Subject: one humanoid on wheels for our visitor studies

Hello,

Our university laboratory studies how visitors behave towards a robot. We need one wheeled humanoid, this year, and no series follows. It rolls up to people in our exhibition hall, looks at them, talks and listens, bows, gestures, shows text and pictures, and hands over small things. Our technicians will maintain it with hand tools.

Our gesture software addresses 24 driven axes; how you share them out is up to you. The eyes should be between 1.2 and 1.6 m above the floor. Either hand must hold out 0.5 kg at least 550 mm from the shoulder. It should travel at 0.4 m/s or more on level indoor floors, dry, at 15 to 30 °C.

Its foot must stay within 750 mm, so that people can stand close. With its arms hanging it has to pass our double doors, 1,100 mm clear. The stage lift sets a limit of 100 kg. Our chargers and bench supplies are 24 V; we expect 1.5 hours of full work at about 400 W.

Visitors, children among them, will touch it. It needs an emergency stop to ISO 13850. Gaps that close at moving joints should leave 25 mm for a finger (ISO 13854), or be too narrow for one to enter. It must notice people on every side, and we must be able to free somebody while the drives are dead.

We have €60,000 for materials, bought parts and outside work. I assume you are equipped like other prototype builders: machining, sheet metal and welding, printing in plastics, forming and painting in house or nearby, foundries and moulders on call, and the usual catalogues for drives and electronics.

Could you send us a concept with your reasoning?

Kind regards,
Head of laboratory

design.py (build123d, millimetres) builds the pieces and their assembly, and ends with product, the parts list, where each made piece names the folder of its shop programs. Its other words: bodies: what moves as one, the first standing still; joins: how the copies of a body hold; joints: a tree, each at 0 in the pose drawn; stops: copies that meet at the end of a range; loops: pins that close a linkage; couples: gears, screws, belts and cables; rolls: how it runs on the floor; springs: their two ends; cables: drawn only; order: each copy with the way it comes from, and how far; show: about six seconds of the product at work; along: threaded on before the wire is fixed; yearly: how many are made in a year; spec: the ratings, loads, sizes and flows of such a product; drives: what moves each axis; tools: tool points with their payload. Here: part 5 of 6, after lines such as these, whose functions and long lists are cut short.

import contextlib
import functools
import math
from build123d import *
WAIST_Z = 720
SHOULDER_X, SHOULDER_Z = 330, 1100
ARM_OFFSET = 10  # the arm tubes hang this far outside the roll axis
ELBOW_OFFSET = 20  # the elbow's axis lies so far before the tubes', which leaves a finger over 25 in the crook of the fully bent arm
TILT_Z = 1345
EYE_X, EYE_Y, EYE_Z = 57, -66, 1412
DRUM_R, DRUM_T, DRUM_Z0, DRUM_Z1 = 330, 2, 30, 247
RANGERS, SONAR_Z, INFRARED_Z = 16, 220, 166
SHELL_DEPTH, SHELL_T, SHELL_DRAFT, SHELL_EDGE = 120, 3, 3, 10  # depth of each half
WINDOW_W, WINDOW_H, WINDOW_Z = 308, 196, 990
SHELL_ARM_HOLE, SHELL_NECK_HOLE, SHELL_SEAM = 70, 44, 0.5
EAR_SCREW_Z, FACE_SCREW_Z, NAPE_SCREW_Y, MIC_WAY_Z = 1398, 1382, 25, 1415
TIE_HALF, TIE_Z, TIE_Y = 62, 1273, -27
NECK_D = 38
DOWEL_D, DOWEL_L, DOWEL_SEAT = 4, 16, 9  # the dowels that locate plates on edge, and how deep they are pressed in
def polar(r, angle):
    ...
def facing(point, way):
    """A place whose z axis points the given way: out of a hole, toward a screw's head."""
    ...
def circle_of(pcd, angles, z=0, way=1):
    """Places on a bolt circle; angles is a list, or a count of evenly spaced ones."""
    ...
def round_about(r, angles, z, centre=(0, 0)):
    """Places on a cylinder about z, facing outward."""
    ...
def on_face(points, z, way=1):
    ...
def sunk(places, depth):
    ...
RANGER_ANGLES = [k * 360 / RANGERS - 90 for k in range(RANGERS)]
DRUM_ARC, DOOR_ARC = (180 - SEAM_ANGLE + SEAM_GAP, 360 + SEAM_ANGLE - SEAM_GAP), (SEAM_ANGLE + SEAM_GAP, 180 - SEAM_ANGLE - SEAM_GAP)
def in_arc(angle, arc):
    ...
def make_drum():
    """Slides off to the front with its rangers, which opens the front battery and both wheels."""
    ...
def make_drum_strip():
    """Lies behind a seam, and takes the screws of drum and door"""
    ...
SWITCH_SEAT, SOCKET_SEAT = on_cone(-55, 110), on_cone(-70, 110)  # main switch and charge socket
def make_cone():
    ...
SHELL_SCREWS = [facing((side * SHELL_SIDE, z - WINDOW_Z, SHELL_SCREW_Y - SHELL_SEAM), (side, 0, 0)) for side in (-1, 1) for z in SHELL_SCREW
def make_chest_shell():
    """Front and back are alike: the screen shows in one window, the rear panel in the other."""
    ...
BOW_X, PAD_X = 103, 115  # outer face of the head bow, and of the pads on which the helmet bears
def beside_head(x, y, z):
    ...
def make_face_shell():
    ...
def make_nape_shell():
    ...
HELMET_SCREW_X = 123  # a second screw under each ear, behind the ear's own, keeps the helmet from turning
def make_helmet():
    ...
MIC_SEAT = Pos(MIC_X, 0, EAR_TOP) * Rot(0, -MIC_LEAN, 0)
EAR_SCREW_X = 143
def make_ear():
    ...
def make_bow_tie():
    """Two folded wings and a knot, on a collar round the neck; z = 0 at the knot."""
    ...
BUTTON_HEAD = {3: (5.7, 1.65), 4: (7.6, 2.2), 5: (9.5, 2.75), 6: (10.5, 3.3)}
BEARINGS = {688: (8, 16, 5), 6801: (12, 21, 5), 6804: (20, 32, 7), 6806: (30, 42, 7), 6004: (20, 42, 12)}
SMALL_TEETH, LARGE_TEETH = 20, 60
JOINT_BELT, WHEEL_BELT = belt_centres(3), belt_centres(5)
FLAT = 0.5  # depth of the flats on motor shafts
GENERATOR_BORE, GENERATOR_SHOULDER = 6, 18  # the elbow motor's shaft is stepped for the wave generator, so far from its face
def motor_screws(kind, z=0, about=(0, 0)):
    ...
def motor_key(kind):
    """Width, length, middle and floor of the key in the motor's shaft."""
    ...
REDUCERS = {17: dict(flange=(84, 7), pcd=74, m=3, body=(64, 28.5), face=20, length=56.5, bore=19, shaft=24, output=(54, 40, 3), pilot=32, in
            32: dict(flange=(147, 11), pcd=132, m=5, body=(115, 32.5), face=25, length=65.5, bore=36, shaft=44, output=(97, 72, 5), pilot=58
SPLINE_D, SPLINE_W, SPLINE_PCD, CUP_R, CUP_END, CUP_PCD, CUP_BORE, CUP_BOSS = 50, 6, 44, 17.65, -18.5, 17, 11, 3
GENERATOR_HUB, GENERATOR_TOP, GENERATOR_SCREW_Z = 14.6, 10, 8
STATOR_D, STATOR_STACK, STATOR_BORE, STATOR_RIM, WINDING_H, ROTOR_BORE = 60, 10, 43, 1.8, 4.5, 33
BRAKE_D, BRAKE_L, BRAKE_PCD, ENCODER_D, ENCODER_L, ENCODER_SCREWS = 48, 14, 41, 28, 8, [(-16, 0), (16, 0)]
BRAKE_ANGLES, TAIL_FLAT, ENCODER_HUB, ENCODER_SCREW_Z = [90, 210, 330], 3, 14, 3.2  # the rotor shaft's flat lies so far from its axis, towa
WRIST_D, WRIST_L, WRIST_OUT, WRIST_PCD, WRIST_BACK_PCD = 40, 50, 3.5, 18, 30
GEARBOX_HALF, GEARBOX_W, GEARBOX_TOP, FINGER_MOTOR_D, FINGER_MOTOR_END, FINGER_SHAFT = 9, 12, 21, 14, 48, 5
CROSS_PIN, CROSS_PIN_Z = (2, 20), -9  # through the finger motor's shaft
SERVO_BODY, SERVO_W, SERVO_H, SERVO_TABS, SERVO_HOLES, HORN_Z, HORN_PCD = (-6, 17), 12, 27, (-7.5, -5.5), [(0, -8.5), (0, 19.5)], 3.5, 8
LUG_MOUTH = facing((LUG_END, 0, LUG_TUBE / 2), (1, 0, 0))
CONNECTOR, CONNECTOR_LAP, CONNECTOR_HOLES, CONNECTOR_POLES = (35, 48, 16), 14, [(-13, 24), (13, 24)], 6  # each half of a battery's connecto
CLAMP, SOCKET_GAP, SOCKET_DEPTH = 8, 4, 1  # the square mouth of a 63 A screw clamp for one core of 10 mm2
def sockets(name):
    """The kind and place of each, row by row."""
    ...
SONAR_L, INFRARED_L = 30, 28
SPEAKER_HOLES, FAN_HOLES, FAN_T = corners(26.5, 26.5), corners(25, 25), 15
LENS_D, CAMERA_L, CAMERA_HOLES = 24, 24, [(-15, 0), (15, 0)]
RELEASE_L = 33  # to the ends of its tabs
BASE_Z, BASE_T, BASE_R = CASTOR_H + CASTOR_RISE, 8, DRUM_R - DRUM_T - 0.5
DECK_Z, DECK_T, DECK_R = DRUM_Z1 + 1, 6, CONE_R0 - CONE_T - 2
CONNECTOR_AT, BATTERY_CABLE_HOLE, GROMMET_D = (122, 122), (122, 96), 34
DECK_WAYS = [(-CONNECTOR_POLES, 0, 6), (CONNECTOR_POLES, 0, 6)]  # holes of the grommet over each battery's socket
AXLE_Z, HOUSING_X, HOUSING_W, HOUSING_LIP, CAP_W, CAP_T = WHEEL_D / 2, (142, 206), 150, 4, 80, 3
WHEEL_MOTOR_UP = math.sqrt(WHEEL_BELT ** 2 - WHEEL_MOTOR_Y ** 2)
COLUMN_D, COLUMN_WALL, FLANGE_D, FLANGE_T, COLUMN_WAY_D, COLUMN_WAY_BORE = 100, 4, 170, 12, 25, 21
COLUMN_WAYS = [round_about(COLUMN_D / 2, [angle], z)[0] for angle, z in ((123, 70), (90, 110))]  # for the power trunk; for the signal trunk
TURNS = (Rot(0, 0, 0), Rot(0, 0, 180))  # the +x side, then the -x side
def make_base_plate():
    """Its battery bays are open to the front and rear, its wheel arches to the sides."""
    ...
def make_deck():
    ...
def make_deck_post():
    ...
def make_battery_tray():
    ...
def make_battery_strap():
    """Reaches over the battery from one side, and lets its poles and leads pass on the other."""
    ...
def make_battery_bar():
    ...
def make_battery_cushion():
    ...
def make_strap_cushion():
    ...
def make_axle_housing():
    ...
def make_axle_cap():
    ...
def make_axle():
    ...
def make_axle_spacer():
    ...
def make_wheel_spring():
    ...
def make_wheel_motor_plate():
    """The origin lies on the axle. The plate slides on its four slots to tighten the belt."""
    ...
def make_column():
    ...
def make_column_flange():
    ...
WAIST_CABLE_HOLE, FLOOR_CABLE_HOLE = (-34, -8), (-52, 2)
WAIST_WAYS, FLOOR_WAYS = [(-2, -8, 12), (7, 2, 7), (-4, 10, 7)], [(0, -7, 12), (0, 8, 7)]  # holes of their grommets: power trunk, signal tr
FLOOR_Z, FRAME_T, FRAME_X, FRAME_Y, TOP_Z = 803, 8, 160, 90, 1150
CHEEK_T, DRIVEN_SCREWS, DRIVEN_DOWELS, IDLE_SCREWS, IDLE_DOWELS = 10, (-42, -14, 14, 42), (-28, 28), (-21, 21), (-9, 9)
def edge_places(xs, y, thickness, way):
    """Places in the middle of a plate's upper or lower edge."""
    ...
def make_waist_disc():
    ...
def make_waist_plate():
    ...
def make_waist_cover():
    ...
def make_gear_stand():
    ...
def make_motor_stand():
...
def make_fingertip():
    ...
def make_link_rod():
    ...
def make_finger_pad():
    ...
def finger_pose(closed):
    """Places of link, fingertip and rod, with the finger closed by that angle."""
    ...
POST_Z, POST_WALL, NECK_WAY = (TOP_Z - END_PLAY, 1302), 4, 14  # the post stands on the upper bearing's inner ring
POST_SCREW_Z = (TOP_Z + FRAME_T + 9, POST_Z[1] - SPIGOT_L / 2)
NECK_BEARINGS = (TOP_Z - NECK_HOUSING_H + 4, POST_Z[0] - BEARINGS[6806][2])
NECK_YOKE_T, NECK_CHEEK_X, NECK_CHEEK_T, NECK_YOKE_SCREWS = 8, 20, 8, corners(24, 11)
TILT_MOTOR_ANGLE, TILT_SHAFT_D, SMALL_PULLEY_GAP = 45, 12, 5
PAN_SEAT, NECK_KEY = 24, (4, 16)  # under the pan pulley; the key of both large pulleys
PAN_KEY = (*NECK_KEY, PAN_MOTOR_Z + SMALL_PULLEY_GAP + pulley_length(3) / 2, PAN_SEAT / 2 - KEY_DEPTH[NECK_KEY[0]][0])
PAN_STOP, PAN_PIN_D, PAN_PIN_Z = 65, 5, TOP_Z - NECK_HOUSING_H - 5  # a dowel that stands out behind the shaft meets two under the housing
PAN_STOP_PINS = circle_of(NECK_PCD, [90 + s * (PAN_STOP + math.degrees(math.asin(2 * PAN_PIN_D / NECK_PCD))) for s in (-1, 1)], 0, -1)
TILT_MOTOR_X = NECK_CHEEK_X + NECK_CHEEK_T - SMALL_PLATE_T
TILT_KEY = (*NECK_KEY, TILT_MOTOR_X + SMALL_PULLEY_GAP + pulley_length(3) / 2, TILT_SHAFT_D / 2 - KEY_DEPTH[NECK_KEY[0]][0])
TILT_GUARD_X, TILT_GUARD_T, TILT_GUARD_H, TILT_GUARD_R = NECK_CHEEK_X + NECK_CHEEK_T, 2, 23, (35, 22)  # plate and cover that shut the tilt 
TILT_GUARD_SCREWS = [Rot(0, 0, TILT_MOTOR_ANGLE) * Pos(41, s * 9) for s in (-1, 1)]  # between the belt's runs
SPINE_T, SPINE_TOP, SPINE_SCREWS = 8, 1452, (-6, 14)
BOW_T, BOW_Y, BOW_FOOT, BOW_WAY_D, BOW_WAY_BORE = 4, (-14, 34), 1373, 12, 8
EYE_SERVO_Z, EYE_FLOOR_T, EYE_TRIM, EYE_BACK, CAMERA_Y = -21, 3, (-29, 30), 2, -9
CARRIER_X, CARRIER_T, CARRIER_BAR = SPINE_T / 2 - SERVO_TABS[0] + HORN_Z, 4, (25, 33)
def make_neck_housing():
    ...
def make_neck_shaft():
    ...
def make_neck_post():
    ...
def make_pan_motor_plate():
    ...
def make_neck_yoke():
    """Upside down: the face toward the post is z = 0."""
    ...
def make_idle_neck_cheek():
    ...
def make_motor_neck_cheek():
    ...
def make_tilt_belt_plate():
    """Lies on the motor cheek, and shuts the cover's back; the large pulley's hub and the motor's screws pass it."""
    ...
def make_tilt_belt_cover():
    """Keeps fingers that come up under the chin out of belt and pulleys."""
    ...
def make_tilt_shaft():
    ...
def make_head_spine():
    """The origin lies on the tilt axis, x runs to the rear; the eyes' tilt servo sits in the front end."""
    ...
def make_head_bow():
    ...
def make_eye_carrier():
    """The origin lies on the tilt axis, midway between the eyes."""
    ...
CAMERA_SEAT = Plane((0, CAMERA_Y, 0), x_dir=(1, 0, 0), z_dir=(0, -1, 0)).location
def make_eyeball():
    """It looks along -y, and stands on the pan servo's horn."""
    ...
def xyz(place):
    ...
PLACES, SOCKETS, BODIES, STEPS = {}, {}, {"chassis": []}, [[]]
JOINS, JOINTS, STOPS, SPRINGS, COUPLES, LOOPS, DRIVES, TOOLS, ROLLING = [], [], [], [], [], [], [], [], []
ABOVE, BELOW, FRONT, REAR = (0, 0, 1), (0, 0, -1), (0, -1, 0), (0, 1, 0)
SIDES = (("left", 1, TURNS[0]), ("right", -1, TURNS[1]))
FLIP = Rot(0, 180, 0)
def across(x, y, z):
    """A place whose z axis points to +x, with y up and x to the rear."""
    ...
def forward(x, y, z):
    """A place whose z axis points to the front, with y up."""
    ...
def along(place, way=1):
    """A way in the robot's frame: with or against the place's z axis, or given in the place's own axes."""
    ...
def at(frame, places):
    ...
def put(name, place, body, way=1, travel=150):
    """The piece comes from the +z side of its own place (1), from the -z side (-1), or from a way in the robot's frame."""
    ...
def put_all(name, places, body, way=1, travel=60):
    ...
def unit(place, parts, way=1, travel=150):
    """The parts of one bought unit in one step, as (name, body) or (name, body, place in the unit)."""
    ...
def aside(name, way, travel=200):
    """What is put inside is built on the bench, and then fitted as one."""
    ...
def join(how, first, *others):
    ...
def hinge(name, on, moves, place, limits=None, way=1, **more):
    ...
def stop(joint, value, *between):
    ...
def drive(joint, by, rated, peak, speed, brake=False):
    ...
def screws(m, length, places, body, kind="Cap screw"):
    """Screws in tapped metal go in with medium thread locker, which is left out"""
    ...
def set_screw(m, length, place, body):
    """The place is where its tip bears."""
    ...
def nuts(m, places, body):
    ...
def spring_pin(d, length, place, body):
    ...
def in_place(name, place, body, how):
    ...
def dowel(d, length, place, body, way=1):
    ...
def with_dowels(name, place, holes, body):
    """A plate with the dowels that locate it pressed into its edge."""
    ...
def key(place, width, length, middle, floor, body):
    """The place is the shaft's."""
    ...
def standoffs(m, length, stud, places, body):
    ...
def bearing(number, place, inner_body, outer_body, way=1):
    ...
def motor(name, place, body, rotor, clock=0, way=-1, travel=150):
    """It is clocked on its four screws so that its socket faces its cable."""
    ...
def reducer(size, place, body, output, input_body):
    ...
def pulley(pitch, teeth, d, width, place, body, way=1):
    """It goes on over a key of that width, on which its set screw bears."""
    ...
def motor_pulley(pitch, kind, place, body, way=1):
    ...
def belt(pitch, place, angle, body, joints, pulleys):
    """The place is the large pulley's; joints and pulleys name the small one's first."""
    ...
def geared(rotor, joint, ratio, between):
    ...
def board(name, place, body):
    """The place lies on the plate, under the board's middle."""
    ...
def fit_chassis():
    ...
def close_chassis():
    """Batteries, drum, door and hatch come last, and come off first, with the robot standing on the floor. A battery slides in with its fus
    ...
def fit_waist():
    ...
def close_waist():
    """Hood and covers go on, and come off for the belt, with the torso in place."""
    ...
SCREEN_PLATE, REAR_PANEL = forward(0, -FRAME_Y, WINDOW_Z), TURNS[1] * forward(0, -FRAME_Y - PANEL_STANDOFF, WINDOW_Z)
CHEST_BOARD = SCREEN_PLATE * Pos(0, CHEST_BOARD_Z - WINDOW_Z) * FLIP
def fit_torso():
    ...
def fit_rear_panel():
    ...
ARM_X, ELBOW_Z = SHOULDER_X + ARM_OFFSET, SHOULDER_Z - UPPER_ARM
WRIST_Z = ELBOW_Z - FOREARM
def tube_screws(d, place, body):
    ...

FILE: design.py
def fit_shoulder(side, sign, turn):
    shoulder, arm, rotor = f"{side} shoulder", f"{side} upper arm", f"{side} roll rotor"
    barrel, frame = turn * forward(SHOULDER_X, 0, SHOULDER_Z), forward(sign * SHOULDER_X, 0, SHOULDER_Z)
    seat, stack, back = frame * Pos(0, 0, ROLL_SEAT), frame * Pos(0, 0, STATOR_Z - STATOR_STACK), frame * facing((0, 0, SPOOL_END), BELOW)
    casing = put("Shoulder barrel", barrel, shoulder)
    with aside(f"{side} roll cartridge", FRONT):
        housing = put("Roll housing", frame, shoulder)
        grommet = put("Roll grommet", frame * ROLL_WAY, shoulder, travel=20)
        stator = unit(stack, [("Roll stator", shoulder), ("Roll winding", shoulder, Pos(0, 0, STATOR_STACK)), ("Roll winding", shoulder, FLIP)])[0]
        with aside(f"{side} roll gear", FRONT):
            parts = reducer(17, seat, shoulder, arm, rotor)
            shaft = put("Rotor shaft", frame, rotor, -1)
            screws(3, 25, at(frame, circle_of(REDUCERS[17]["input"][1], 6, ROTOR_HUB_END, -1)), rotor)
            magnets = put("Roll rotor", stack, rotor, -1)
            join("press", shaft, bearing(688, frame * Pos(0, 0, SPOOL_END + 2), rotor, shoulder, -1)[0])
        screws(3, 12, at(seat, circle_of(REDUCERS[17]["pcd"], ROLL_REDUCER_ANGLES, REDUCERS[17]["flange"][1])), shoulder)
        unit(back, [("Roll brake", shoulder), ("Roll brake disc", rotor)])
        screws(3, 20, at(back, circle_of(BRAKE_PCD, BRAKE_ANGLES, BRAKE_L)), shoulder)
        unit(back * Pos(0, 0, BRAKE_L), [("Roll encoder", shoulder), ("Roll encoder disc", rotor)])
        screws(2, 6, at(back, on_face(ENCODER_SCREWS, BRAKE_L + 2)), shoulder)
        set_screw(3, 4, back * round_about(TAIL_FLAT, [270], BRAKE_L + ENCODER_SCREW_Z)[0], rotor)
    join("glue", housing, stator, grommet)
    join("glue", shaft, magnets)
    put("Barrel cover", frame, shoulder, -1)
    screws(4, 10, [frame * p for s in (-1, 1) for p in round_about(BARREL_D / 2, BARREL_ANGLES, s * BARREL_SCREW_Z)], shoulder, "Sunk screw")
    slot, dowels = barrel * Rot(0, 0, SLOT_ANGLE), edge_places(YOKE_DOWELS, -CHEEK_DROP, CHEEK_T, -1)
    join("glue", casing, *[put("Slot liner", slot * Pos(0, 0, z), shoulder, along(slot, (1, 0, 0)), 40) for z in (-SLOT_W / 2, SLOT_GAP / 2)])  # once the arm's cable is threaded
    with aside(f"{side} front cheek with dowels", FRONT):
        with_dowels("Front cheek", frame * Pos(0, 0, CHEEK_Z), dowels, arm)
    collar = frame * Pos(0, 0, CHEEK_Z + CHEEK_T)
    red_ring = put("Shoulder ring", collar, arm)
    screws(3, 16, at(collar, circle_of(REDUCERS[17]["output"][1], 12, RING_T - RING_SINK)), arm)
    join("press", red_ring, put("Shoulder cap", collar * Pos(0, 0, RING_T), arm))
    with aside(f"{side} rear cheek with bearing", REAR):
        cheek = with_dowels("Rear cheek", frame * Pos(0, 0, -CHEEK_Z - CHEEK_T), dowels, arm)
        join("press", cheek, bearing(6804, frame * Pos(0, 0, -CHEEK_Z - BEARINGS[6804][2]), shoulder, arm)[1])
    yoke = turn * facing((SHOULDER_X, 0, SHOULDER_Z - CHEEK_DROP - YOKE_T), BELOW)
    put("Yoke base", yoke, arm)
    screws(4, 16, at(yoke, under_cheeks(YOKE_SCREWS, -4.5)), arm)
    hinge(f"{side} shoulder roll", shoulder, arm, frame, (-5, 85), sign)
    hinge(rotor, shoulder, rotor, frame, way=sign)
    geared(rotor, f"{side} shoulder roll", -100, (parts[2], parts[1]))
    drive(f"{side} shoulder roll", (stator, magnets), 24, 54, 45, True)


def arm_bracket(sign):
    return Pos(sign * ARM_X, 0, ELBOW_Z + FORK_TOP - POCKET_FLOOR) * Rot(0, 0, 90)


def arm_board(sign):
    return arm_bracket(sign) * facing((BOARD_BRACKET_Y + BOARD_BRACKET_T, 0, ARM_BOARD_Z), (1, 0, 0))


def fit_elbow(side, sign, turn):
    arm, forearm, rotor = f"{side} upper arm", f"{side} forearm", f"{side} elbow rotor"
    frame, top = turn * across(ARM_X, -sign * ELBOW_OFFSET, ELBOW_Z), Pos(sign * ARM_X, 0, ELBOW_Z + FORK_TOP)
    gear, face = frame * Pos(0, 0, SPLINE_Z), frame * Pos(0, 0, ELBOW_MOTOR_Z) * Rot(180, 0, 0)
    legs = [frame * FLIP * Pos(0, 0, -KNUCKLE[0] - LEG_T), frame * Pos(0, 0, KNUCKLE[1] - LEG_T)]
    fork = [frame * FLIP * Pos(0, 0, FORK_HALF - LEG_T), frame * Pos(0, 0, FORK_HALF - LEG_T)]

    def handed(name):
        return name if sign > 0 else f"Right {name.lower()}"

    def leg_with_bearing(name, place, way):
        with aside(f"{side} {name.lower()} with bearing", along(place, way)):
            join("press", put(handed(name), place, forearm), bearing(6804, place * Pos(0, 0, LEG_T - BEARINGS[6804][2]), arm, forearm)[1])

    tube = put("Upper arm tube", top, arm, -1)
    tube_screws(UPPER_D, top * Pos(0, 0, UPPER_L - SPIGOT_L / 2), arm)
    with aside(f"{side} elbow unit", BELOW, 250):
        put("Elbow drum", frame, forearm)
        leg_with_bearing("Knuckle leg", legs[0], 1)
        screws(3, 20, at(legs[0], circle_of(SPLINE_PCD, 6, LEG_T - 3.5)), forearm)
        with aside(f"{side} elbow cup", along(frame)):
            put("Elbow shaft", frame, arm)
            put("Flexspline", gear, arm)
            screws(3, 8, at(gear, circle_of(CUP_PCD, 6, CUP_END + CUP_BOSS)), arm)
        spline = put("Circular spline", gear, forearm)
        screws(3, 12, at(gear, circle_of(SPLINE_PCD, 6, SPLINE_W)), forearm)
        put("Shim", frame * Pos(0, 0, KNUCKLE[0] - 1), arm, -1)
        leg = put(handed("Inner fork leg"), fork[0], arm)
        join("press", leg, spring_pin(5, 28, frame * facing((-14, 0, PIN_Z), (1, 0, 0)), arm))
        with aside(f"{side} fork top with board", ABOVE):
            put("Fork top", top, arm)
            put("Board bracket", arm_bracket(sign), arm)
            screws(3, 8, at(top, on_face(BRACKET_SCREWS, BOARD_BRACKET_T - POCKET_FLOOR)), arm)
            board("Motor board", arm_board(sign), arm)
        screws(4, 12, at(fork[0], on_face(offset_holes(FORK_SCREWS, -sign), LEG_T - 4)), arm)
        with aside(f"{side} elbow motor unit", along(frame)):  # the wave generator is set against the shaft's shoulder and screwed fast in the open
            put("Elbow motor mount", frame, arm)
            by = motor("Elbow motor", face, arm, rotor, sign * 90)
            screws(3, 10, at(face, motor_screws("Elbow", ELBOW_MOTOR_Z - KNUCKLE[1] - 1)), arm, "Sunk screw")
            put(handed("Outer fork leg"), fork[1], arm, -1)
            screws(3, 12, at(frame, circle_of(MOUNT_PCD, 4, FORK_HALF + 6)), arm)
            leg_with_bearing("Motor knuckle leg", legs[1], -1)
            generator = put("Wave generator", gear * Rot(0, 0, 180), rotor, -1)
            put("Small washer", gear * FLIP, rotor)
            screws(3, 8, [gear * FLIP * Pos(0, 0, SMALL_WASHER[2])], rotor)
            set_screw(3, 4, gear * round_about(GENERATOR_BORE / 2 - FLAT, [270], GENERATOR_SCREW_Z)[0], rotor)
        screws(4, 12, at(fork[1], on_face(offset_holes(FORK_SCREWS, sign), LEG_T - 4)), arm)
        base = turn * facing((ARM_X, 0, ELBOW_Z - KNUCKLE_DROP - KNUCKLE_T), BELOW)
        put("Knuckle base", base, forearm)
        screws(4, 16, at(base, on_face(KNUCKLE_FEET, 0)), forearm)
    tube_screws(UPPER_D, top * Pos(0, 0, SPIGOT_L / 2), arm)
    join("snap", tube, put("Upper arm grommet", top * round_about(UPPER_D / 2, [90], UPPER_WAY_Z)[0], arm, travel=20))
    hinge(f"{side} elbow", arm, forearm, frame, (0, 95), -sign)
    hinge(rotor, arm, rotor, frame, way=-sign)
    geared(rotor, f"{side} elbow", 101, (generator, spline))
    drive(f"{side} elbow", by, 10, 16, 60, True)


def fit_forearm(side, sign, turn):
    forearm, wrist, frame = f"{side} forearm", f"{side} wrist", Pos(sign * ARM_X, 0, WRIST_Z)
    tube, face, top = frame * Pos(0, 0, TWIST_Z + TWIST_LIP), frame * Pos(0, 0, TWIST_MOTOR_Z) * FLIP, TWIST_Z + TWIST_H
    sleeve = put("Forearm tube", tube, forearm, -1)
    tube_screws(FORE_D, tube * Pos(0, 0, FORE_L - SPIGOT_L / 2), forearm)
    with aside(f"{side} twist unit", BELOW):
        housing = put("Twist housing", frame, forearm)
        rings = [bearing(6804, frame * Pos(0, 0, top - k * BEARINGS[6804][2]), wrist, forearm) for k in (2, 1)]
        with aside(f"{side} twist shaft with stop", BELOW):
            shaft, pin = put("Twist shaft", frame, wrist), dowel(DOWEL_D, 8, frame * Pos(0, TWIST_STOP_R, HAND_FLANGE_Z + 0.2), wrist)
        join("press", shaft, pin)
        join("press", shaft, *[inner for inner, _ in rings])
        join("snap", shaft, put("Circlip", frame * Pos(0, 0, top), wrist))
        put("Twist cap", frame * Pos(0, 0, top), forearm)
        tops = standoffs(3, TWIST_STANDOFF, 6, at(frame, circle_of(TWIST_PCD, TWIST_ANGLES, top + TWIST_CAP_T)), forearm)
        with aside(f"{side} twist drive", ABOVE):
            put("Twist motor plate", frame * Pos(0, 0, TWIST_MOTOR_Z - SMALL_PLATE_T), forearm)
            by = motor("Twist motor", face, forearm, wrist, 180)
            screws(3, 10, at(face, motor_screws("Small", SMALL_PLATE_T)), forearm)
        screws(3, 8, sunk(tops, -SMALL_PLATE_T), forearm)
        width, _, _, floor = motor_key("Small")
        set_screw(3, 4, frame * round_about(floor + width, [90], TWIST_KEY_Z)[0], wrist)  # on the key, against rattle
        join("tie", by[0], in_place("Long cable tie", frame * Pos(0, 0, TWIST_MOTOR_Z + 20), forearm, "tied"))  # holds the hand's cables
    tube_screws(FORE_D, tube * Pos(0, 0, SPIGOT_L / 2), forearm)
    join("snap", sleeve, put("Forearm grommet", tube * round_about(FORE_D / 2, [90], FORE_L - FORE_WAY_Z)[0], forearm, travel=20))
    hinge(f"{side} forearm twist", forearm, wrist, frame, (-90, 90), sign)
    drive(f"{side} forearm twist", by, 3, 4.5, 90)
    for end in (-TWIST_STOP, TWIST_STOP):
        stop(f"{side} forearm twist", end, pin, housing)


def fit_finger(name, seat, closed, hand, after):
    link, tip, bar = at(seat, finger_pose(closed))
    joint, point, lever = name, f"{name} tip", f"{name} rod"
    gear_motor, *rating = ("Thumb motor", 1.2, 1.6, 36) if "thumb" in name else ("Finger motor", 0.5, 0.8, 90)
    with aside(f"{name} unit", along(seat, (0, -1, 0)), 100):
        by = unit(seat, [(gear_motor, hand), (f"{gear_motor} shaft", joint, Rot(0, 0, closed))])
        join("press", by[0], dowel(2, 6, seat * Pos(CRANK.X, CRANK.Y, ROD_LANE[1] - 6), hand))
        bone = put("Finger link", link, joint, -1)
        join("press", bone, spring_pin(*CROSS_PIN, link * facing((-CROSS_PIN[1] / 2, 0, CROSS_PIN_Z), (1, 0, 0)), joint))
        join("glue", bone, put("Finger pad", link * LINK_PAD_SEAT, joint, travel=20))
        join("press", bone, dowel(FINGER_PIN, 22, link * Pos(0, -PHALANX, FLOOR_LANE[0]), joint))
        with aside(f"{name} tip unit", along(seat), 60):
            end = put("Fingertip", tip, point)
            join("press", end, put("Finger bush", tip * Pos(0, 0, BLOCK_LANE), point), dowel(2, 14, tip * Pos(LEVER.X, LEVER.Y, ROD_LANE[1] - 14), point))
            sensor = put("Force sensor", tip * PAD_SEAT, point)
            join("glue", sensor, end, put("Finger pad", tip * PAD_SEAT * Pos(0, 0, SENSOR_T), point))
        put("Link rod", bar, lever)
        put("Finger cover", link * Pos(0, 0, COVER_LANE[0]), joint)
        screws(2.5, 6, at(link, on_face(LANDS, COVER_LANE[1])), joint, "Sunk screw")
    hinge(joint, hand, joint, seat, (-closed, FINGER_RANGE - closed), after=after)
    hinge(point, joint, point, tip)
    hinge(lever, hand, lever, bar)
    LOOPS.append({"between": [lever, point], "at": xyz(tip * Pos(LEVER.X, LEVER.Y, ROD_LANE[0])), "axis": along(seat)})
    drive(joint, by, *rating)


def fit_hand(side, sign, turn):
    wrist, hand, frame = f"{side} wrist", f"{side} hand", turn * forward(ARM_X, 0, WRIST_Z)
    seat, front, rear = frame * Pos(0, 0, -BRACKET_BACK), frame * Pos(0, 0, PALM_HALF), frame * Pos(0, 0, -PALM_HALF - PALM_T)
    bracket = put("Wrist bracket", seat, wrist, BELOW)
    screws(3, 10, at(Pos(sign * ARM_X, 0, WRIST_Z), circle_of(HAND_PCD, TUBE_ANGLES, HAND_FLANGE_Z - BRACKET_TOP_T, -1)), wrist)
    by = unit(seat, [("Wrist actuator", wrist), ("Wrist actuator output", hand)])
    screws(3, 10, at(seat, circle_of(WRIST_BACK_PCD, TUBE_ANGLES, 3.5 - BRACKET_T, -1)), wrist)
    join("press", bracket, put("Wrist bush", seat * Pos(0, 0, -BRACKET_T) * FLIP, wrist))
    plate = put("Palm plate", front, hand)
    screws(3, 8, at(front, circle_of(WRIST_PCD, 4, PALM_T)), hand)
    with aside(f"{side} palm", BELOW):
        put("Palm core", frame, hand)
        for name, place, closed in zip(("finger 1", "finger 2", "thumb"), FINGER_SEATS, (0, 0, THUMB_POSE[sign < 0])):
            fit_finger(f"{side} {name}", frame * place, closed, hand, {f"{side} elbow": 60})
    with aside(f"{side} rear palm plate", along(frame, -1)):
        put("Palm plate", rear, hand)
        put("Wrist stub", rear * Pos(0, 0, PALM_T), hand)
        screws(3, 10, at(rear, circle_of(WRIST_PCD, 4, 0, -1)), hand)
    put_all("Palm stud", at(frame, on_face(PALM_SCREWS, STUD_L / 2)), hand, travel=STUD_L + 10)
    nuts(3, at(front, on_face(PALM_SCREWS, PALM_T)), hand)
    nuts(3, at(rear, on_face(PALM_SCREWS, 0, -1)), hand)
    hinge(f"{side} wrist pitch", wrist, hand, frame, (-45, 45))
    drive(f"{side} wrist pitch", by, 3, 4.8, 90)
    TOOLS.append({"on": plate, "at": xyz(frame * Pos(-10, KNUCKLE_AT[1] - 28, 0)), "payload_kg": 0.5})


def close_arm(side, sign, turn):
    """The leads of elbow, forearm and hand come in by the grommet, and are plugged and tied through the window."""
    arm, tube = f"{side} upper arm", Pos(sign * ARM_X, 0, ELBOW_Z + FORK_TOP)
    in_place("Short cable tie", tube * round_about(UPPER_D / 2 - UPPER_WALL - 5, [90], UPPER_WAY_Z)[0] * Rot(0, 0, -90), arm, "tied")  # stops a pull on the loop at the grommet
    put("Arm cover", tube, arm, REAR, 60)
    screws(3, 5, at(tube, arm_cover_screws(ARM_COVER_T)), arm, "Button screw")


def fit_arm(side, sign, turn):
    with aside(f"{side} arm", (sign, 0, 0)):
        for fit in (fit_shoulder, fit_elbow, fit_forearm, fit_hand, close_arm):
            fit(side, sign, turn)
    screws(4, 12, at(turn * forward(SHOULDER_X, 0, SHOULDER_Z), NECK_SCREWS), f"{side} shoulder", "Sunk screw")


# ---------------------------------------------------------------- Neck and head
PAN_MOTOR, TILT = Pos(0, -JOINT_BELT, PAN_MOTOR_Z), across(0, 0, TILT_Z)
TILT_MOTOR = TILT * Pos(*polar(JOINT_BELT, TILT_MOTOR_ANGLE), TILT_MOTOR_X)
EYES, EYE_TILT = Pos(0, EYE_Y, EYE_Z), across(SPINE_T / 2 - SERVO_TABS[0], EYE_Y, EYE_Z)

def fit_neck():
    wheels = Pos(0, 0, PAN_MOTOR_Z + SMALL_PULLEY_GAP)
    with aside("neck unit", ABOVE, 250):
        housing = put("Neck housing", Pos(0, 0, TOP_Z - NECK_HOUSING_H), "torso")
        with aside("neck spindle", ABOVE):
            shaft = put("Neck shaft", Pos(), "neck")
            join("press", shaft, *[bearing(6806, Pos(0, 0, z), "neck", "torso", way)[0] for z, way in zip(NECK_BEARINGS, (-1, 1))])
        pin = dowel(PAN_PIN_D, 20, round_about(NECK_WAY / 2 + 1, [90], PAN_PIN_Z)[0], "neck")
        lugs = [dowel(PAN_PIN_D, DOWEL_L, p, "torso") for p in sunk(at(Pos(0, 0, TOP_Z - NECK_HOUSING_H), PAN_STOP_PINS), DOWEL_SEAT - 1)]
        join("press", shaft, pin)
        join("press", housing, *lugs)
        key(Pos(), *PAN_KEY, "neck")
        large = pulley(3, LARGE_TEETH, PAN_SEAT, PAN_KEY[0], wheels, "neck", -1)
        put("Torso top", Pos(0, 0, TOP_Z), "torso")
        screws(4, 16, circle_of(NECK_PCD, TUBE_ANGLES, TOP_Z + FRAME_T), "torso")
        ends = standoffs(PAN_STANDOFF_M, TOP_Z - PAN_MOTOR_Z - SMALL_PLATE_T, FRAME_T, on_face(PAN_STANDOFFS, TOP_Z, -1), "torso")
        with aside("pan drive", FRONT):
            put("Pan motor plate", PAN_MOTOR, "torso")
            by = motor("Neck motor", PAN_MOTOR, "torso", "pan rotor", 180)
            screws(3, 10, at(PAN_MOTOR, motor_screws("Small", SMALL_PLATE_T)), "torso")
            small = motor_pulley(3, "Small", PAN_MOTOR * Pos(0, 0, SMALL_PULLEY_GAP), "pan rotor")
        belt(3, wheels, -90, "torso", ("pan rotor", "neck pan"), (small, large))
        screws(PAN_STANDOFF_M, 12, sunk(ends, -SMALL_PLATE_T), "torso")
    screws(5, 16, on_face(FRAME_SCREWS, TOP_Z + FRAME_T), "torso", "Button screw")
    put("Neck post", Pos(), "neck")
    screws(4, 10, round_about(NECK_D / 2, TUBE_ANGLES, POST_SCREW_Z[0]), "neck", "Button screw")
    with aside("bow tie with insert", ABOVE):
        join("press", put("Bow tie", Pos(0, 0, TIE_Z), "neck"), put("Insert", facing((0, NECK_D / 2 + 8, TIE_Z + 8), REAR), "neck"))  # melted in
    set_screw(4, 8, facing((0, NECK_D / 2, TIE_Z + 8), REAR), "neck")
    hinge("neck pan", "torso", "neck", Pos(0, 0, TOP_Z), (-60, 60))
    hinge("pan rotor", "torso", "pan rotor", PAN_MOTOR)
    drive("neck pan", by, 3, 5, 90)
    for end, lug in zip((-PAN_STOP, PAN_STOP), lugs):
        stop("neck pan", end, pin, lug)


def servo(place, body, moves, joint, limits):
    by = unit(place, [("Eye servo", body), ("Eye servo horn", moves)], travel=40)
    hinge(joint, body, moves, place, limits)
    drive(joint, by, 0.17, 0.5, 150)
    return at(place, on_face(SERVO_HOLES, SERVO_TABS[1]))


def fit_head():
    wheels, guard, yoke = TILT * Pos(0, 0, TILT_MOTOR_X + SMALL_PULLEY_GAP), TILT * Pos(0, 0, TILT_GUARD_X), facing((0, 0, POST_Z[1]), BELOW)
    with aside("head frame", ABOVE):
        spine = put("Head spine", TILT, "head")
        put("Tilt shaft", TILT, "head", -1)
        join("press", spine, spring_pin(3, 24, TILT * facing((-12, 0, 0), (1, 0, 0)), "head"))
        screws(2, 6, servo(EYE_TILT, "head", "eye carrier", "eye tilt", (-20, 20)), "head")
        for name, way, cheek_z, bearing_z in (("Idle neck cheek", -1, -NECK_CHEEK_X - NECK_CHEEK_T, -NECK_CHEEK_X - BEARINGS[6801][2]), ("Motor neck cheek", 1, NECK_CHEEK_X, NECK_CHEEK_X)):
            with aside(f"{name.lower()} with bearing", (way, 0, 0)):
                join("press", put(name, TILT * Pos(0, 0, cheek_z), "neck"), bearing(6801, TILT * Pos(0, 0, bearing_z), "head", "neck", -way)[1])
        put("Neck yoke", yoke, "neck")
        screws(4, 16, at(yoke, on_face(NECK_YOKE_SCREWS, 0)), "neck")
        by = motor("Neck motor", TILT_MOTOR, "neck", "tilt rotor")
        screws(3, 10, at(TILT_MOTOR, motor_screws("Small", SMALL_PLATE_T)), "neck")
        put("Tilt belt plate", guard, "neck")
        small = motor_pulley(3, "Small", TILT_MOTOR * Pos(0, 0, SMALL_PULLEY_GAP), "tilt rotor")
        key(TILT, *TILT_KEY, "head")
        large = pulley(3, LARGE_TEETH, TILT_SHAFT_D, TILT_KEY[0], wheels, "head")
        belt(3, wheels, TILT_MOTOR_ANGLE, "neck", ("tilt rotor", "neck tilt"), (small, large))
        put("Tilt belt cover", guard * Pos(0, 0, TILT_GUARD_T), "neck")
        screws(3, 30, at(guard, sunk(TILT_GUARD_SCREWS, -TILT_GUARD_T - TILT_GUARD_H)), "neck")
        with aside("eye bar", (1, 0, 0)):
            put("Eye carrier", EYES, "eye carrier")
            for side, sign, _ in SIDES:
                screws(2.2, 6.5, servo(EYES * Pos(sign * EYE_X, 0, EYE_SERVO_Z), "eye carrier", f"{side} eye", f"{side} eye pan", (-30, 30)), "eye carrier", "Tapping screw")
        screws(2, 6, at(EYE_TILT, circle_of(HORN_PCD, 2, HORN_Z + CARRIER_T)), "eye carrier")
        for side, sign, _ in SIDES:
            eye, place = f"{side} eye", EYES * Pos(sign * EYE_X, 0, 0)
            with aside(f"{side} eye with camera", ABOVE):
                put("Eyeball", place, eye)
                put("Camera", place * CAMERA_SEAT, eye, -1)
                screws(2.2, 6.5, at(place * CAMERA_SEAT, on_face(CAMERA_HOLES, -1.6, -1)), eye, "Tapping screw")
            screws(2, 6, at(place, circle_of(HORN_PCD, 2, EYE_SERVO_Z + HORN_Z + EYE_FLOOR_T)), eye)
        join("snap", put("Head bow", Pos(0, sum(BOW_Y) / 2, 0), "head"), *put_all("Head grommet", beside_head(BOW_X, 0, MIC_WAY_Z), "head", travel=20))
        screws(4, 10, on_face([(0, y) for y in SPINE_SCREWS], SPINE_TOP + BOW_T), "head")
    screws(4, 10, round_about(NECK_D / 2, TUBE_ANGLES, POST_SCREW_Z[1]), "neck", "Button screw")
    hinge("neck tilt", "neck", "head", TILT, (-20, 20))
    hinge("tilt rotor", "neck", "tilt rotor", TILT_MOTOR)
    drive("neck tilt", by, 3, 5, 60)


def fit_shells():
    for turn in TURNS:
        place = turn * forward(0, -SHELL_SEAM, WINDOW_Z)
        put("Chest shell", place, "torso", travel=250)
        screws(4, 10, at(place, sunk(SHELL_SCREWS, -BUTTON_HEAD[4][0] / 2 * math.tan(math.radians(SHELL_DRAFT)))), "torso", "Button screw")
    for name, way, y in (("Face shell", FRONT, 0), ("Nape shell", REAR, NAPE_SCREW_Y)):
        put(name, Pos(), "head", way, 200)
        screws(3, 16, beside_head(PAD_X, y, FACE_SCREW_Z), "head")
    put("Helmet", Pos(), "head", travel=200)
    screws(4, 25, beside_head(HELMET_SCREW_X, NAPE_SCREW_Y, EAR_SCREW_Z), "head")
    for side, sign, turn in SIDES:
        with aside(f"{side} ear with microphone", (sign, 0, 0)):
            join("glue", put("Ear", turn, "head"), put("Microphone", turn * MIC_SEAT, "head"))
    screws(4, 45, beside_head(EAR_SCREW_X, 0, EAR_SCREW_Z), "head")


fit_chassis()
fit_waist()
fit_torso()
fit_neck()
fit_rear_panel()
for arm_side in SIDES:
    fit_arm(*arm_side)
fit_head()
close_waist()
fit_shells()
close_chassis()


# ---------------------------------------------------------------- Cables
CABLES, BEND = [], 3.3  # bend radius in diameters


def cable(d, *runs, finish="black rubber"):
    """Each run is a body and the corners that it carries; the cable is laid round them in arcs."""
    points, through = [(body, Vector(p)) for body, *spots in runs for p in spots], []
    ways = [(b - a).normalized() for (_, a), (_, b) in zip(points, points[1:])]
    for k, (body, p) in enumerate(points):
        before, after = ways[max(k - 1, 0)], ways[min(k, len(ways) - 1)]
        reach = BEND * d * (after - before).length / (after + before).length
        ends = [(p - before * reach, before), (p + after * reach, after)] if reach > 0.5 else [(p, after)]
        through += [[body, xyz(spot), xyz(way)] for spot, way in ends]
    CABLES.append({"d": d, "finish": finish, "through": through})


def lead(place, length):
    """A terminal, and the first corner straight out of it."""
    return [place.position, (place * Pos(0, 0, length)).position]


def plug(name, copy, k, length, beside=0):
    return lead(PLACES[name][copy] * sockets(name)[k][1] * Pos(0, beside, -SOCKET_DEPTH), length)


def spots(frame, *points):
    return [(frame * Pos(p)).position for p in points]


def gripped(hole, way, *heights):
    """Corners in line with one of a grommet's holes."""
    return [(hole[0] + way[0], hole[1] + way[1], z) for z in heights]


def link(d, body, start, *way_and_end, finish="black rubber"):
    """A cable within one body, from one lead over some corners to another."""
    cable(d, (body, *start, *way_and_end[:-1], *way_and_end[-1][::-1]), finish=finish)


def in_drum(angle, z, depth, length, aside=0):
    return lead(round_about(DRUM_R - depth, [angle], z)[0] * Pos(0, aside) * FLIP, length)


def wire_power():
    """The rear battery's plus and the front one's minus go to the fuse box; their other poles are linked over the deck."""
    width, length, height = CONNECTOR
    level, risers, lugs = BASE_Z + BASE_T + height / 2, [], iter(PLACES["Ring terminal"])
    for turn in TURNS:
        socket = turn * Pos(*CONNECTOR_AT, level)
        for way, finish, back, reach in zip(DECK_WAYS, ("red rubber", "black rubber"), (24, 46.5), (45, 45.5)):
            start, end = lead(socket * facing((way[0], 2 * length - CONNECTOR_LAP, 0), REAR), back), lead(next(lugs) * LUG_MOUTH, reach)
            link(6, "chassis", start, *[(start[1].X, start[1].Y, end[1].Z)] * (way[0] < 0), end, finish=finish)
            risers.append([(socket * Pos(way[0], 0)).position, *spots(turn, *gripped(BATTERY_CABLE_HOLE, way, level))])
    over = [riser[-1] + Vector(0, 0, z - level) for riser, z in zip(risers, (312, 330, 330, 350))]
    link(6, "chassis", risers[0], over[0], plug("Main fuse", 0, 3, 33), finish="red rubber")
    link(6, "chassis", risers[1], over[1], (128, -96, 330), over[2], risers[2])
    link(6, "chassis", risers[3], over[3], (-128, 145, 350), plug("Main fuse", 0, 0, 71))
    link(6, "chassis", plug("Main fuse", 0, 1, 42), plug("Terminal block", 0, 5, 38))
    link(6, "chassis", plug("Main fuse", 0, 2, 50), lead(SWITCH_SEAT * Pos(5, 0, -48) * FLIP, 24), finish="red rubber")
    link(6, "chassis", lead(SWITCH_SEAT * Pos(-5, 0, -48) * FLIP, 22), (125, 118, 338), plug("Terminal block", 0, 6, 55), finish="red rubber")
    link(6, "chassis", plug("Main fuse", 0, 5, 22), (150, 176, 301), (178, 104, 301), lead(SOCKET_SEAT * Pos(3, 0, -24) * FLIP, 22))
    link(3, "chassis", plug("Main fuse", 0, 4, 18), (50, 176, 297), plug("Terminal block", 0, 17, 14))
    link(3, "chassis", plug("Safety relay", 0, 4, 76), (180, 85, 359), lead(SOCKET_SEAT * Pos(-4, 0, -24) * FLIP, 14))
    for k in (0, 1):
        link(6, "chassis", plug("Terminal block", 0, k + 1, 47), plug("Contactor", 0, k, 25), finish="red rubber")
    link(3, "chassis", plug("Safety relay", 0, 0, 36), plug("Contactor", 0, 2, 14))
    link(4, "chassis", plug("Terminal block", 0, 13, 18), plug("Safety relay", 0, 1, 18))
    for k, drive_copy in ((8, 0), (3, 1), (4, 2)):
        link(9, "chassis", plug("Terminal block", 0, k, 33), plug("Servo drive", drive_copy, 3, 39))


def wire_rangers():
    """Drum and door each have one bus, looped from ranger to ranger, which is unplugged by a seam."""
    for arc, k, way in ((DRUM_ARC, 9, [(-255, 80, 296), (-255, 80, 228)]), (DOOR_ARC, 20, [(255, 80, 296), (255, 80, 228)])):
        angles = sorted((a for a in RANGER_ANGLES if in_arc(a, arc)), key=lambda a: (a - arc[0]) % 360)
        link(3, "chassis", plug("Terminal block", 0, k, 13), *way, in_drum(angles[0], SONAR_Z, SONAR_L, 22, 4))
        link(3, "chassis", in_drum(angles[-1], SONAR_Z, SONAR_L, 13, -4), in_drum(angles[-1], INFRARED_Z, INFRARED_L, 13, -4))
        for z, depth in ((SONAR_Z, SONAR_L), (INFRARED_Z, INFRARED_L)):
            for a, b in zip(angles, angles[1:]):
                link(3, "chassis", in_drum(a, z, depth, 12, -4), in_drum(b, z, depth, 12, 4))


def wire_chassis():
    for side, sign, turn in SIDES:  # each motor ends under the other side's drive; the run to the deck bends with the suspension
        cable(7, (f"{side} carrier", *lead(SOCKETS[f"{side} wheel rotor"], 24), *spots(turn, (-122, 70, AXLE_Z + WHEEL_MOTOR_UP))),
              ("chassis", *spots(turn, (-160, 92, 200), (-215, 92, 215), (-262, 50, 222), (-262, 50, 304)), *plug("Servo drive", int(sign > 0), 2, 27)[::-1]))
    low, high = (DECK_Z + DECK_T + FLANGE_T + way.position.Z for way in COLUMN_WAYS)
    cable(7, ("chassis", *plug("Servo drive", 2, 2, high - 277), (-4.5, 80, high), (-4.5, 20, high), (-4.5, 20, 480), *gripped(WAIST_CABLE_HOLE, WAIST_WAYS[2], 570, SOCKETS["waist rotor"].position.Z),
              *lead(SOCKETS["waist rotor"], 26)[::-1]))
    trunks = (([*plug("Terminal block", 0, 0, low - 283), (6.5, -10, low), (6.5, -10, 470)], 0, 94),  # both rails, each with its minus
              ([*plug("Terminal block", 0, 16, high - 283), (4.5, 80, high), (4.5, 8, high), (4.5, 8, 470)], 11, 28))  # the bus, and the stop, reset and release circuits
    for (column, socket, rise), below, above in zip(trunks, WAIST_WAYS, FLOOR_WAYS):  # they bow beside the waist's axis
        cable(below[2], ("chassis", *column, *gripped(WAIST_CABLE_HOLE, below, 570, 660), (-66, WAIST_CABLE_HOLE[1] + below[1], WAIST_Z)),
              ("torso", *gripped(FLOOR_CABLE_HOLE, above, 785, 840 + rise), *plug("Terminal block", 1, socket, rise)[::-1]))


def board_plug(board_place, spot, length):
    return lead(board_place * Pos(*spot, BOARD_STANDOFF + BOARD_T + 1), length)


def wire_torso():
    stop_button, reset_button = (REAR_PANEL * Pos(*spot, PANEL_T - 40) * FLIP for spot in (STOP_BUTTON, RESET_BUTTON))
    releases = [REAR_PANEL * Pos(*spot, PANEL_T - RELEASE_L) * FLIP for spot in RELEASE_BUTTONS]
    link(6, "torso", plug("Terminal block", 1, 20, 21), plug("Converter", 0, 0, 21))
    link(6, "torso", plug("Converter", 0, 1, 122), plug("Computer", 0, 11, 22))
    link(4, "torso", plug("Terminal block", 1, 15, 125), plug("Computer", 0, 3, 25))
    link(5, "torso", plug("Terminal block", 1, 16, 65), board_plug(CHEST_BOARD, BOARD_INLET, 22))
    link(5, "torso", plug("Terminal block", 1, 14, 200), (-40, 20, 1040), lead(stop_button * Pos(0, 4), 30))
    link(3, "torso", lead(stop_button * Pos(0, -4), 14), lead(reset_button, 14))
    link(4, "torso", plug("Terminal block", 1, 18, 30), (-25, 14, 890), (-35, 14, 975), lead(releases[-1] * Pos(0, 3), 14))
    for a, b in zip(releases, releases[1:]):  # looped from button to button
        link(3, "torso", lead(a * Pos(-2, -2), 14), lead(b * Pos(2, -2), 14))
    link(5, "torso", plug("Computer", 0, 14, 70), (98, -50, 1010), lead(SCREEN_PLATE * Pos(110, 0, SCREEN_PLATE_T) * FLIP, 16))
    link(3, "torso", board_plug(CHEST_BOARD, NECK_OUTLETS[0], 50), lead(SOCKETS["pan rotor"], 22))
    for k, speaker, fan in ((13, SPEAKERS[0], FANS[0]), (1, SPEAKERS[1], FANS[1])):
        link(3, "torso", plug("Computer", 0, k, 60), lead(REAR_PANEL * Pos(*speaker, -28) * FLIP, 20))
        link(3, "torso", plug("Computer", 0, k - 1 if k > 7 else k + 1, 45), lead(REAR_PANEL * Pos(*fan, -FAN_T / 2) * facing((0, 30, 0), (0, 1, 0)), 17))
    link(9, "torso", plug("Terminal block", 1, 4, 50), plug("Servo drive", 5, 3, 37))
    link(9, "torso", plug("Terminal block", 1, 3, 150), plug("Servo drive", 6, 3, 32))
    link(9, "torso", plug("Terminal block", 1, 8, 34), plug("Servo drive", 3, 3, 32))
    link(9, "torso", plug("Terminal block", 1, 7, 32), (45, -15, 880), (45, -24, 990), plug("Servo drive", 4, 3, 32))
    for side, sign, _ in SIDES:
        link(7, "torso", plug("Servo drive", 3 if sign > 0 else 5, 2, 42), (sign * 88, sign * 5, 1030), lead(SOCKETS[f"{side} pitch rotor"], 26))


def wire_shoulder(side, sign):
    """Three cables and the roll motor's three leads pass the guard tube, one plug at a time; x runs outward from the roll axis, y to the rear."""
    shoulder, upper = f"{side} shoulder", 4 if sign > 0 else 6

    def near(x, y, z):
        return sign * (SHOULDER_X + x), y, SHOULDER_Z + z

    def in_barrel(y, angles):
        return [near(x, y, z) for x, z in (polar(41.5, angle) for angle in angles)]

    def from_drive(k, y, z, beside=0):
        return "torso", *plug("Servo drive", upper, k, 26 - beside, sign * beside), near(beside - 218, y, z), near(-175, y, z)

    for shift, finish in zip((-2.3, 0, 2.3), ("red rubber", "black rubber", "blue rubber")):
        y = 1 + shift
        cable(2.2, from_drive(2, y, -4.5, shift), (shoulder, near(-70, y, -4.5), near(-43, y, -4.5), near(-40, 6 + shift, 19), near(-20, 17 + shift, 39), near(0, 17 + shift, 41), near(0, 17 + shift, 27)), finish=finish)
    cable(3, from_drive(1, 4.5, -1, 1.5), (shoulder, near(-70, 4.5, -1), near(-38.5, 4.5, -1), near(-38.5, 38, -2), near(-24, 38, -2)))
    cable(3, from_drive(0, 3.5, 3, -2), (shoulder, near(-70, 3.5, 3), near(-38.2, 3.5, 3), near(-38.2, 48.5, 3), near(-13.2, 48.5, 3)))
    feed = "torso", *plug("Terminal block", 1, *((19, 120) if sign > 0 else (10, 180))), *[(100, -25, 1030)] * (sign > 0), near(-218, -3, 2), near(-175, -3, 2)
    cable(5, feed, (shoulder, near(-70, -3, 2), near(-41.5, -3, 2), *in_barrel(-20, range(210, 391, 30)), *in_barrel(14, (30, 0))),  # a loop that rolls round the motor's housing
          (f"{side} upper arm", *in_barrel(14, [-22]), *in_barrel(0, [-55]), near(ARM_OFFSET, 0, -42), near(ARM_OFFSET, 0, -60), near(ARM_OFFSET, 21, -76), *board_plug(arm_board(sign), BOARD_INLET, 21)[::-1]))


HAND_LANES, HAND_LANE_Y = (-4.5, -1.5, 1.5, 4.5), 17.6  # the hand's four cables lie side by side, behind the twist motor


def wire_arm(side, sign, turn):
    arm, forearm, wrist, hand = (f"{side} {name}" for name in ("upper arm", "forearm", "wrist", "hand"))
    axis, palm = Pos(sign * ARM_X, 0, 0), turn * forward(ARM_X, 0, WRIST_Z)
    high, low = ELBOW_Z + FORK_TOP + UPPER_WAY_Z, ELBOW_Z - KNUCKLE_DROP - KNUCKLE_T - FORE_WAY_Z

    def over_elbow(k, x, z):
        """The loop is long enough to lie round the bent elbow."""
        return [(arm, *board_plug(arm_board(sign), BOARD_OUTLETS[k], 13), *spots(axis, (x, 17, high + z), (x, 95 + z, high + z))),
                (forearm, *spots(axis, (x, 125 + z, high - 48), (x, 125 + z, low + 48), (x, 95 + z, low - z)))]

    def to_hand(k, lane, x, z):
        """Under the twist motor it bows aside, which leaves room to wind round the shaft."""
        window, plate = WRIST_Z + TWIST_WINDOW_Z, WRIST_Z + TWIST_MOTOR_Z - SMALL_PLATE_T
        upper, lower = over_elbow(k, lane, 0)
        return [upper, (*lower, *spots(axis, (lane, HAND_LANE_Y, low), (lane, HAND_LANE_Y, plate - 4), (lane + sign * 14, 15, window + 16))),
                (wrist, *spots(axis, (x, 14, window + 4), (x, z / 2, window - 9), (x, z / 2, WRIST_Z + 40)))]

    link(3.5, arm, board_plug(arm_board(sign), BOARD_OUTLETS[4], 13), *spots(axis, (0, 17, high + 3.5), (0, 52, high + 3.5), (sign * 70, 55, high - 30)), lead(SOCKETS[f"{side} elbow rotor"], 32 + ELBOW_OFFSET))
    upper, lower = over_elbow(5, 0, -3)
    cable(3, upper, (*lower, *spots(axis, (0, 21, low + 3)), *lead(SOCKETS[wrist], 10)[::-1]))
    *before, last = to_hand(3, sign * HAND_LANES[0], -sign * 2, 3)
    cable(3, *before, (*last, *spots(axis, (-sign * 2, 1.5, WRIST_Z + WRIST_D / 2))))
    for k, (name, seat, closed, x, z, bow) in enumerate(zip(("finger 1", "finger 2", "thumb"), FINGER_SEATS, (0, 0, THUMB_POSE[sign < 0]), (2, 2, -2), (-3, 3, -3), (-32, 32, 26))):
        *before, last = to_hand(k, sign * HAND_LANES[3 - k], sign * x, sign * z)
        lane = -z / 2
        end = lead(palm * seat * facing((0, FINGER_MOTOR_END, 0), (0, 1, 0)), 12)[::-1]
        cable(3, *before, (*last, *spots(palm, (x, 24.5, lane), (22, 24.5, lane), (30, 12, bow))), (hand, *spots(palm, (29, -8, seat.position.Z / 2 + lane)), *end))  # the bow gives the wrist its slack
        bone, tip, _ = at(palm * seat, finger_pose(closed))
        for z in (7.5, 9):  # the force sensor's two leads pass beside the link's pad, and join the motor's cable at the gearbox
            cable(0.8, (hand, *spots(palm * seat, (GEARBOX_HALF, 5, z - 4), (FINGER_R + 2, 1, z - 4))), (f"{side} {name}", *spots(bone, (FINGER_R + 1, -12, z), (FINGER_R + 1, -38, z))),
                  (f"{side} {name} tip", *spots(tip * PAD_SEAT, (PAD[0] / 2 + 8, z - 3, 1), (PAD[0] / 2, z - 3, 0.5))))


def wire_head():
    def up_neck(start, x, y):
        return ("torso", *start, (x, y, 1045), (x, y, 1070)), ("neck", (x, y, POST_Z[1]), (x, y, POST_Z[1] + 14))

    torso, neck = up_neck(board_plug(CHEST_BOARD, NECK_OUTLETS[1], 70), -2, 4.5)
    cable(3, torso, (*neck, (-10, 30, 1330), *lead(SOCKETS["tilt rotor"], 30)[::-1]))
    cable(2.5, *up_neck(board_plug(CHEST_BOARD, SERVO_OUTLETS[1], 78), 0, 0), ("head", (-8, -22, 1332), (-8, -22, 1392), (-24, -45, 1417), *lead(EYE_TILT * facing((0, 5, -SERVO_H), BELOW), 8.5)[::-1]))
    for (side, sign, turn), eye in zip(SIDES, PLACES["Eyeball"]):
        cable(3, *up_neck(board_plug(CHEST_BOARD, SERVO_OUTLETS[1 - sign], 64), sign * 2, -4.5), ("head", (sign * 11, -25, 1328), (sign * 14, -36, 1355)),
              ("eye carrier", *lead(eye * facing((0, SERVO_BODY[1], EYE_SERVO_Z - SERVO_H + 4), REAR), 12)[::-1]))
        cable(3, *up_neck(plug("Computer", 0, 7 + 2 * sign, 50), sign * 4.5, -1), ("head", (sign * 13, -21, 1332), (sign * 13, -21, 1398), (sign * 35, -22, 1420)),
              (f"{side} eye", *lead(eye * CAMERA_SEAT * facing((0, 0, -6), BELOW), 36)[::-1]))
        cable(3, *up_neck(plug("Computer", 0, 7 + 3 * sign, 50), sign * 3.5 + 1, 3),
              ("head", (sign * 16, -17, 1328), (sign * 16, -17, 1385), (sign * 70, 0, MIC_WAY_Z), *lead(turn * MIC_SEAT * Pos(0, 0, -9) * FLIP, 12)[::-1]))


wire_power()
wire_rangers()
wire_chassis()
wire_torso()
for arm_side in SIDES:
    wire_shoulder(*arm_side[:2])
    wire_arm(*arm_side)
wire_head()

if __name__ == "__main__":
    assembly = Compound(children=[
        *[place * make_base_plate() for place in PLACES["Base plate"]],  # Base plate
        *[place * make_deck_post() for place in PLACES["Deck post"]],  # Deck post
        *[place * make_axle_housing() for place in PLACES["Axle housing"]],  # Axle housing
        *[place * make_axle() for place in PLACES["Axle"]],  # Axle
        *[place * make_axle_cap() for place in PLACES["Axle cap"]],  # Axle cap
        *[place * make_axle_spacer() for place in PLACES["Axle spacer"]],  # Axle spacer
        *[place * make_wheel_motor_plate() for place in PLACES["Wheel motor plate"]],  # Wheel motor plate
        *[place * make_wheel_spring() for place in PLACES["Wheel spring"]],  # Wheel spring
        *[place * make_battery_tray() for place in PLACES["Battery tray"]],  # Battery tray
        *[place * make_battery_cushion() for place in PLACES["Battery cushion"]],  # Battery cushion
        *[place * make_battery_strap() for place in PLACES["Battery strap"]],  # Battery strap
        *[place * make_strap_cushion() for place in PLACES["Strap cushion"]],  # Strap cushion
        *[place * make_deck() for place in PLACES["Deck"]],  # Deck
        *[place * make_column() for place in PLACES["Column"]],  # Column
        *[place * make_column_flange() for place in PLACES["Column flange"]],  # Column flange
        *[place * make_cone() for place in PLACES["Cone"]],  # Cone
        *[place * make_waist_disc() for place in PLACES["Waist disc"]],  # Waist disc
        *[place * make_waist_plate() for place in PLACES["Waist plate"]],  # Waist plate
        *[place * make_motor_stand() for place in PLACES["Motor stand"]],  # Motor stand
        *[place * make_waist_motor_plate() for place in PLACES["Waist motor plate"]],  # Waist motor plate
        *[place * make_gear_stand() for place in PLACES["Gear stand"]],  # Gear stand
        *[place * make_waist_input_hub() for place in PLACES["Waist input hub"]],  # Waist input hub
        *[place * make_belt_hood() for place in PLACES["Belt hood"]],  # Belt hood
        *[place * make_front_belt_hood() for place in PLACES["Front belt hood"]],  # Front belt hood
        *[place * make_driven_cheek() for place in PLACES["Driven cheek"]],  # Driven cheek
        *[place * make_idle_cheek() for place in PLACES["Idle cheek"]],  # Idle cheek
        *[place * make_waist_stub() for place in PLACES["Waist stub"]],  # Waist stub
        *[place * make_waist_cover() for place in PLACES["Waist cover"]],  # Waist cover
        *[place * make_torso_floor() for place in PLACES["Torso floor"]],  # Torso floor
        *[place * make_torso_side() for place in PLACES["Torso side"]],  # Torso side
        *[place * make_shoulder_post() for place in PLACES["Shoulder post"]],  # Shoulder post
        *[place * make_shoulder_plate() for place in PLACES["Shoulder plate"]],  # Shoulder plate
        *[place * make_shoulder_input_hub() for place in PLACES["Shoulder input hub"]],  # Shoulder input hub
        *[place * make_shoulder_hub() for place in PLACES["Shoulder hub"]],  # Shoulder hub
        *[place * make_cable_guard() for place in PLACES["Cable guard"]],  # Cable guard
        *[place * make_screen_plate() for place in PLACES["Screen plate"]],  # Screen plate
        *[place * make_neck_board() for place in PLACES["Neck board"]],  # Neck board
        *[place * make_neck_housing() for place in PLACES["Neck housing"]],  # Neck housing
        *[place * make_neck_shaft() for place in PLACES["Neck shaft"]],  # Neck shaft
        *[place * make_torso_top() for place in PLACES["Torso top"]],  # Torso top
        *[place * make_pan_motor_plate() for place in PLACES["Pan motor plate"]],  # Pan motor plate
        *[place * make_neck_post() for place in PLACES["Neck post"]],  # Neck post
        *[place * make_bow_tie() for place in PLACES["Bow tie"]],  # Bow tie
        *[place * make_rear_panel() for place in PLACES["Rear panel"]],  # Rear panel
        *[place * make_shoulder_barrel() for place in PLACES["Shoulder barrel"]],  # Shoulder barrel
        *[place * make_roll_housing() for place in PLACES["Roll housing"]],  # Roll housing
        *[place * make_rotor_shaft() for place in PLACES["Rotor shaft"]],  # Rotor shaft
        *[place * make_barrel_cover() for place in PLACES["Barrel cover"]],  # Barrel cover
        *[place * make_slot_liner() for place in PLACES["Slot liner"]],  # Slot liner
        *[place * make_front_cheek() for place in PLACES["Front cheek"]],  # Front cheek
        *[place * make_shoulder_ring() for place in PLACES["Shoulder ring"]],  # Shoulder ring
        *[place * make_shoulder_cap() for place in PLACES["Shoulder cap"]],  # Shoulder cap
        *[place * make_rear_cheek() for place in PLACES["Rear cheek"]],  # Rear cheek
        *[place * make_yoke_base() for place in PLACES["Yoke base"]],  # Yoke base
        *[place * make_upper_arm_tube() for place in PLACES["Upper arm tube"]],  # Upper arm tube
        *[place * make_elbow_drum() for place in PLACES["Elbow drum"]],  # Elbow drum
        *[place * make_knuckle_leg() for place in PLACES["Knuckle leg"]],  # Knuckle leg
        *[place * make_right_knuckle_leg() for place in PLACES["Right knuckle leg"]],  # Right knuckle leg

        *[place * make_elbow_shaft() for place in PLACES["Elbow shaft"]],  # Elbow shaft
        *[place * make_inner_fork_leg() for place in PLACES["Inner fork leg"]],  # Inner fork leg
        *[place * make_right_inner_fork_leg() for place in PLACES["Right inner fork leg"]],  # Right inner fork leg
        *[place * make_fork_top() for place in PLACES["Fork top"]],  # Fork top
        *[place * make_board_bracket() for place in PLACES["Board bracket"]],  # Board bracket
        *[place * make_motor_board() for place in PLACES["Motor board"]],  # Motor board
        *[place * make_elbow_motor_mount() for place in PLACES["Elbow motor mount"]],  # Elbow motor mount
        *[place * make_outer_fork_leg() for place in PLACES["Outer fork leg"]],  # Outer fork leg
        *[place * make_right_outer_fork_leg() for place in PLACES["Right outer fork leg"]],  # Right outer fork leg
        *[place * make_motor_knuckle_leg() for place in PLACES["Motor knuckle leg"]],  # Motor knuckle leg
        *[place * make_right_motor_knuckle_leg() for place in PLACES["Right motor knuckle leg"]],  # Right motor knuckle leg
        *[place * make_knuckle_base() for place in PLACES["Knuckle base"]],  # Knuckle base
        *[place * make_forearm_tube() for place in PLACES["Forearm tube"]],  # Forearm tube
        *[place * make_twist_housing() for place in PLACES["Twist housing"]],  # Twist housing
        *[place * make_twist_shaft() for place in PLACES["Twist shaft"]],  # Twist shaft
        *[place * make_twist_cap() for place in PLACES["Twist cap"]],  # Twist cap
        *[place * make_twist_motor_plate() for place in PLACES["Twist motor plate"]],  # Twist motor plate
        *[place * make_wrist_bracket() for place in PLACES["Wrist bracket"]],  # Wrist bracket
        *[place * make_palm_plate() for place in PLACES["Palm plate"]],  # Palm plate
        *[place * make_palm_core() for place in PLACES["Palm core"]],  # Palm core
        *[place * make_finger_link() for place in PLACES["Finger link"]],  # Finger link
        *[place * make_finger_pad() for place in PLACES["Finger pad"]],  # Finger pad
        *[place * make_fingertip() for place in PLACES["Fingertip"]],  # Fingertip
        *[place * make_link_rod() for place in PLACES["Link rod"]],  # Link rod
        *[place * make_finger_cover() for place in PLACES["Finger cover"]],  # Finger cover
        *[place * make_wrist_stub() for place in PLACES["Wrist stub"]],  # Wrist stub
        *[place * make_arm_cover() for place in PLACES["Arm cover"]],  # Arm cover
        *[place * make_head_spine() for place in PLACES["Head spine"]],  # Head spine
        *[place * make_tilt_shaft() for place in PLACES["Tilt shaft"]],  # Tilt shaft
        *[place * make_idle_neck_cheek() for place in PLACES["Idle neck cheek"]],  # Idle neck cheek
        *[place * make_motor_neck_cheek() for place in PLACES["Motor neck cheek"]],  # Motor neck cheek
        *[place * make_neck_yoke() for place in PLACES["Neck yoke"]],  # Neck yoke
        *[place * make_tilt_belt_plate() for place in PLACES["Tilt belt plate"]],  # Tilt belt plate
        *[place * make_tilt_belt_cover() for place in PLACES["Tilt belt cover"]],  # Tilt belt cover
        *[place * make_eye_carrier() for place in PLACES["Eye carrier"]],  # Eye carrier
        *[place * make_eyeball() for place in PLACES["Eyeball"]],  # Eyeball
        *[place * make_head_bow() for place in PLACES["Head bow"]],  # Head bow
        *[place * make_chest_shell() for place in PLACES["Chest shell"]],  # Chest shell
        *[place * make_face_shell() for place in PLACES["Face shell"]],  # Face shell
        *[place * make_nape_shell() for place in PLACES["Nape shell"]],  # Nape shell
        *[place * make_helmet() for place in PLACES["Helmet"]],  # Helmet
        *[place * make_ear() for place in PLACES["Ear"]],  # Ear
        *[place * make_battery_bar() for place in PLACES["Battery bar"]],  # Battery bar
        *[place * make_drum() for place in PLACES["Drum"]],  # Drum
        *[place * make_drum_strip() for place in PLACES["Drum strip"]],  # Drum strip
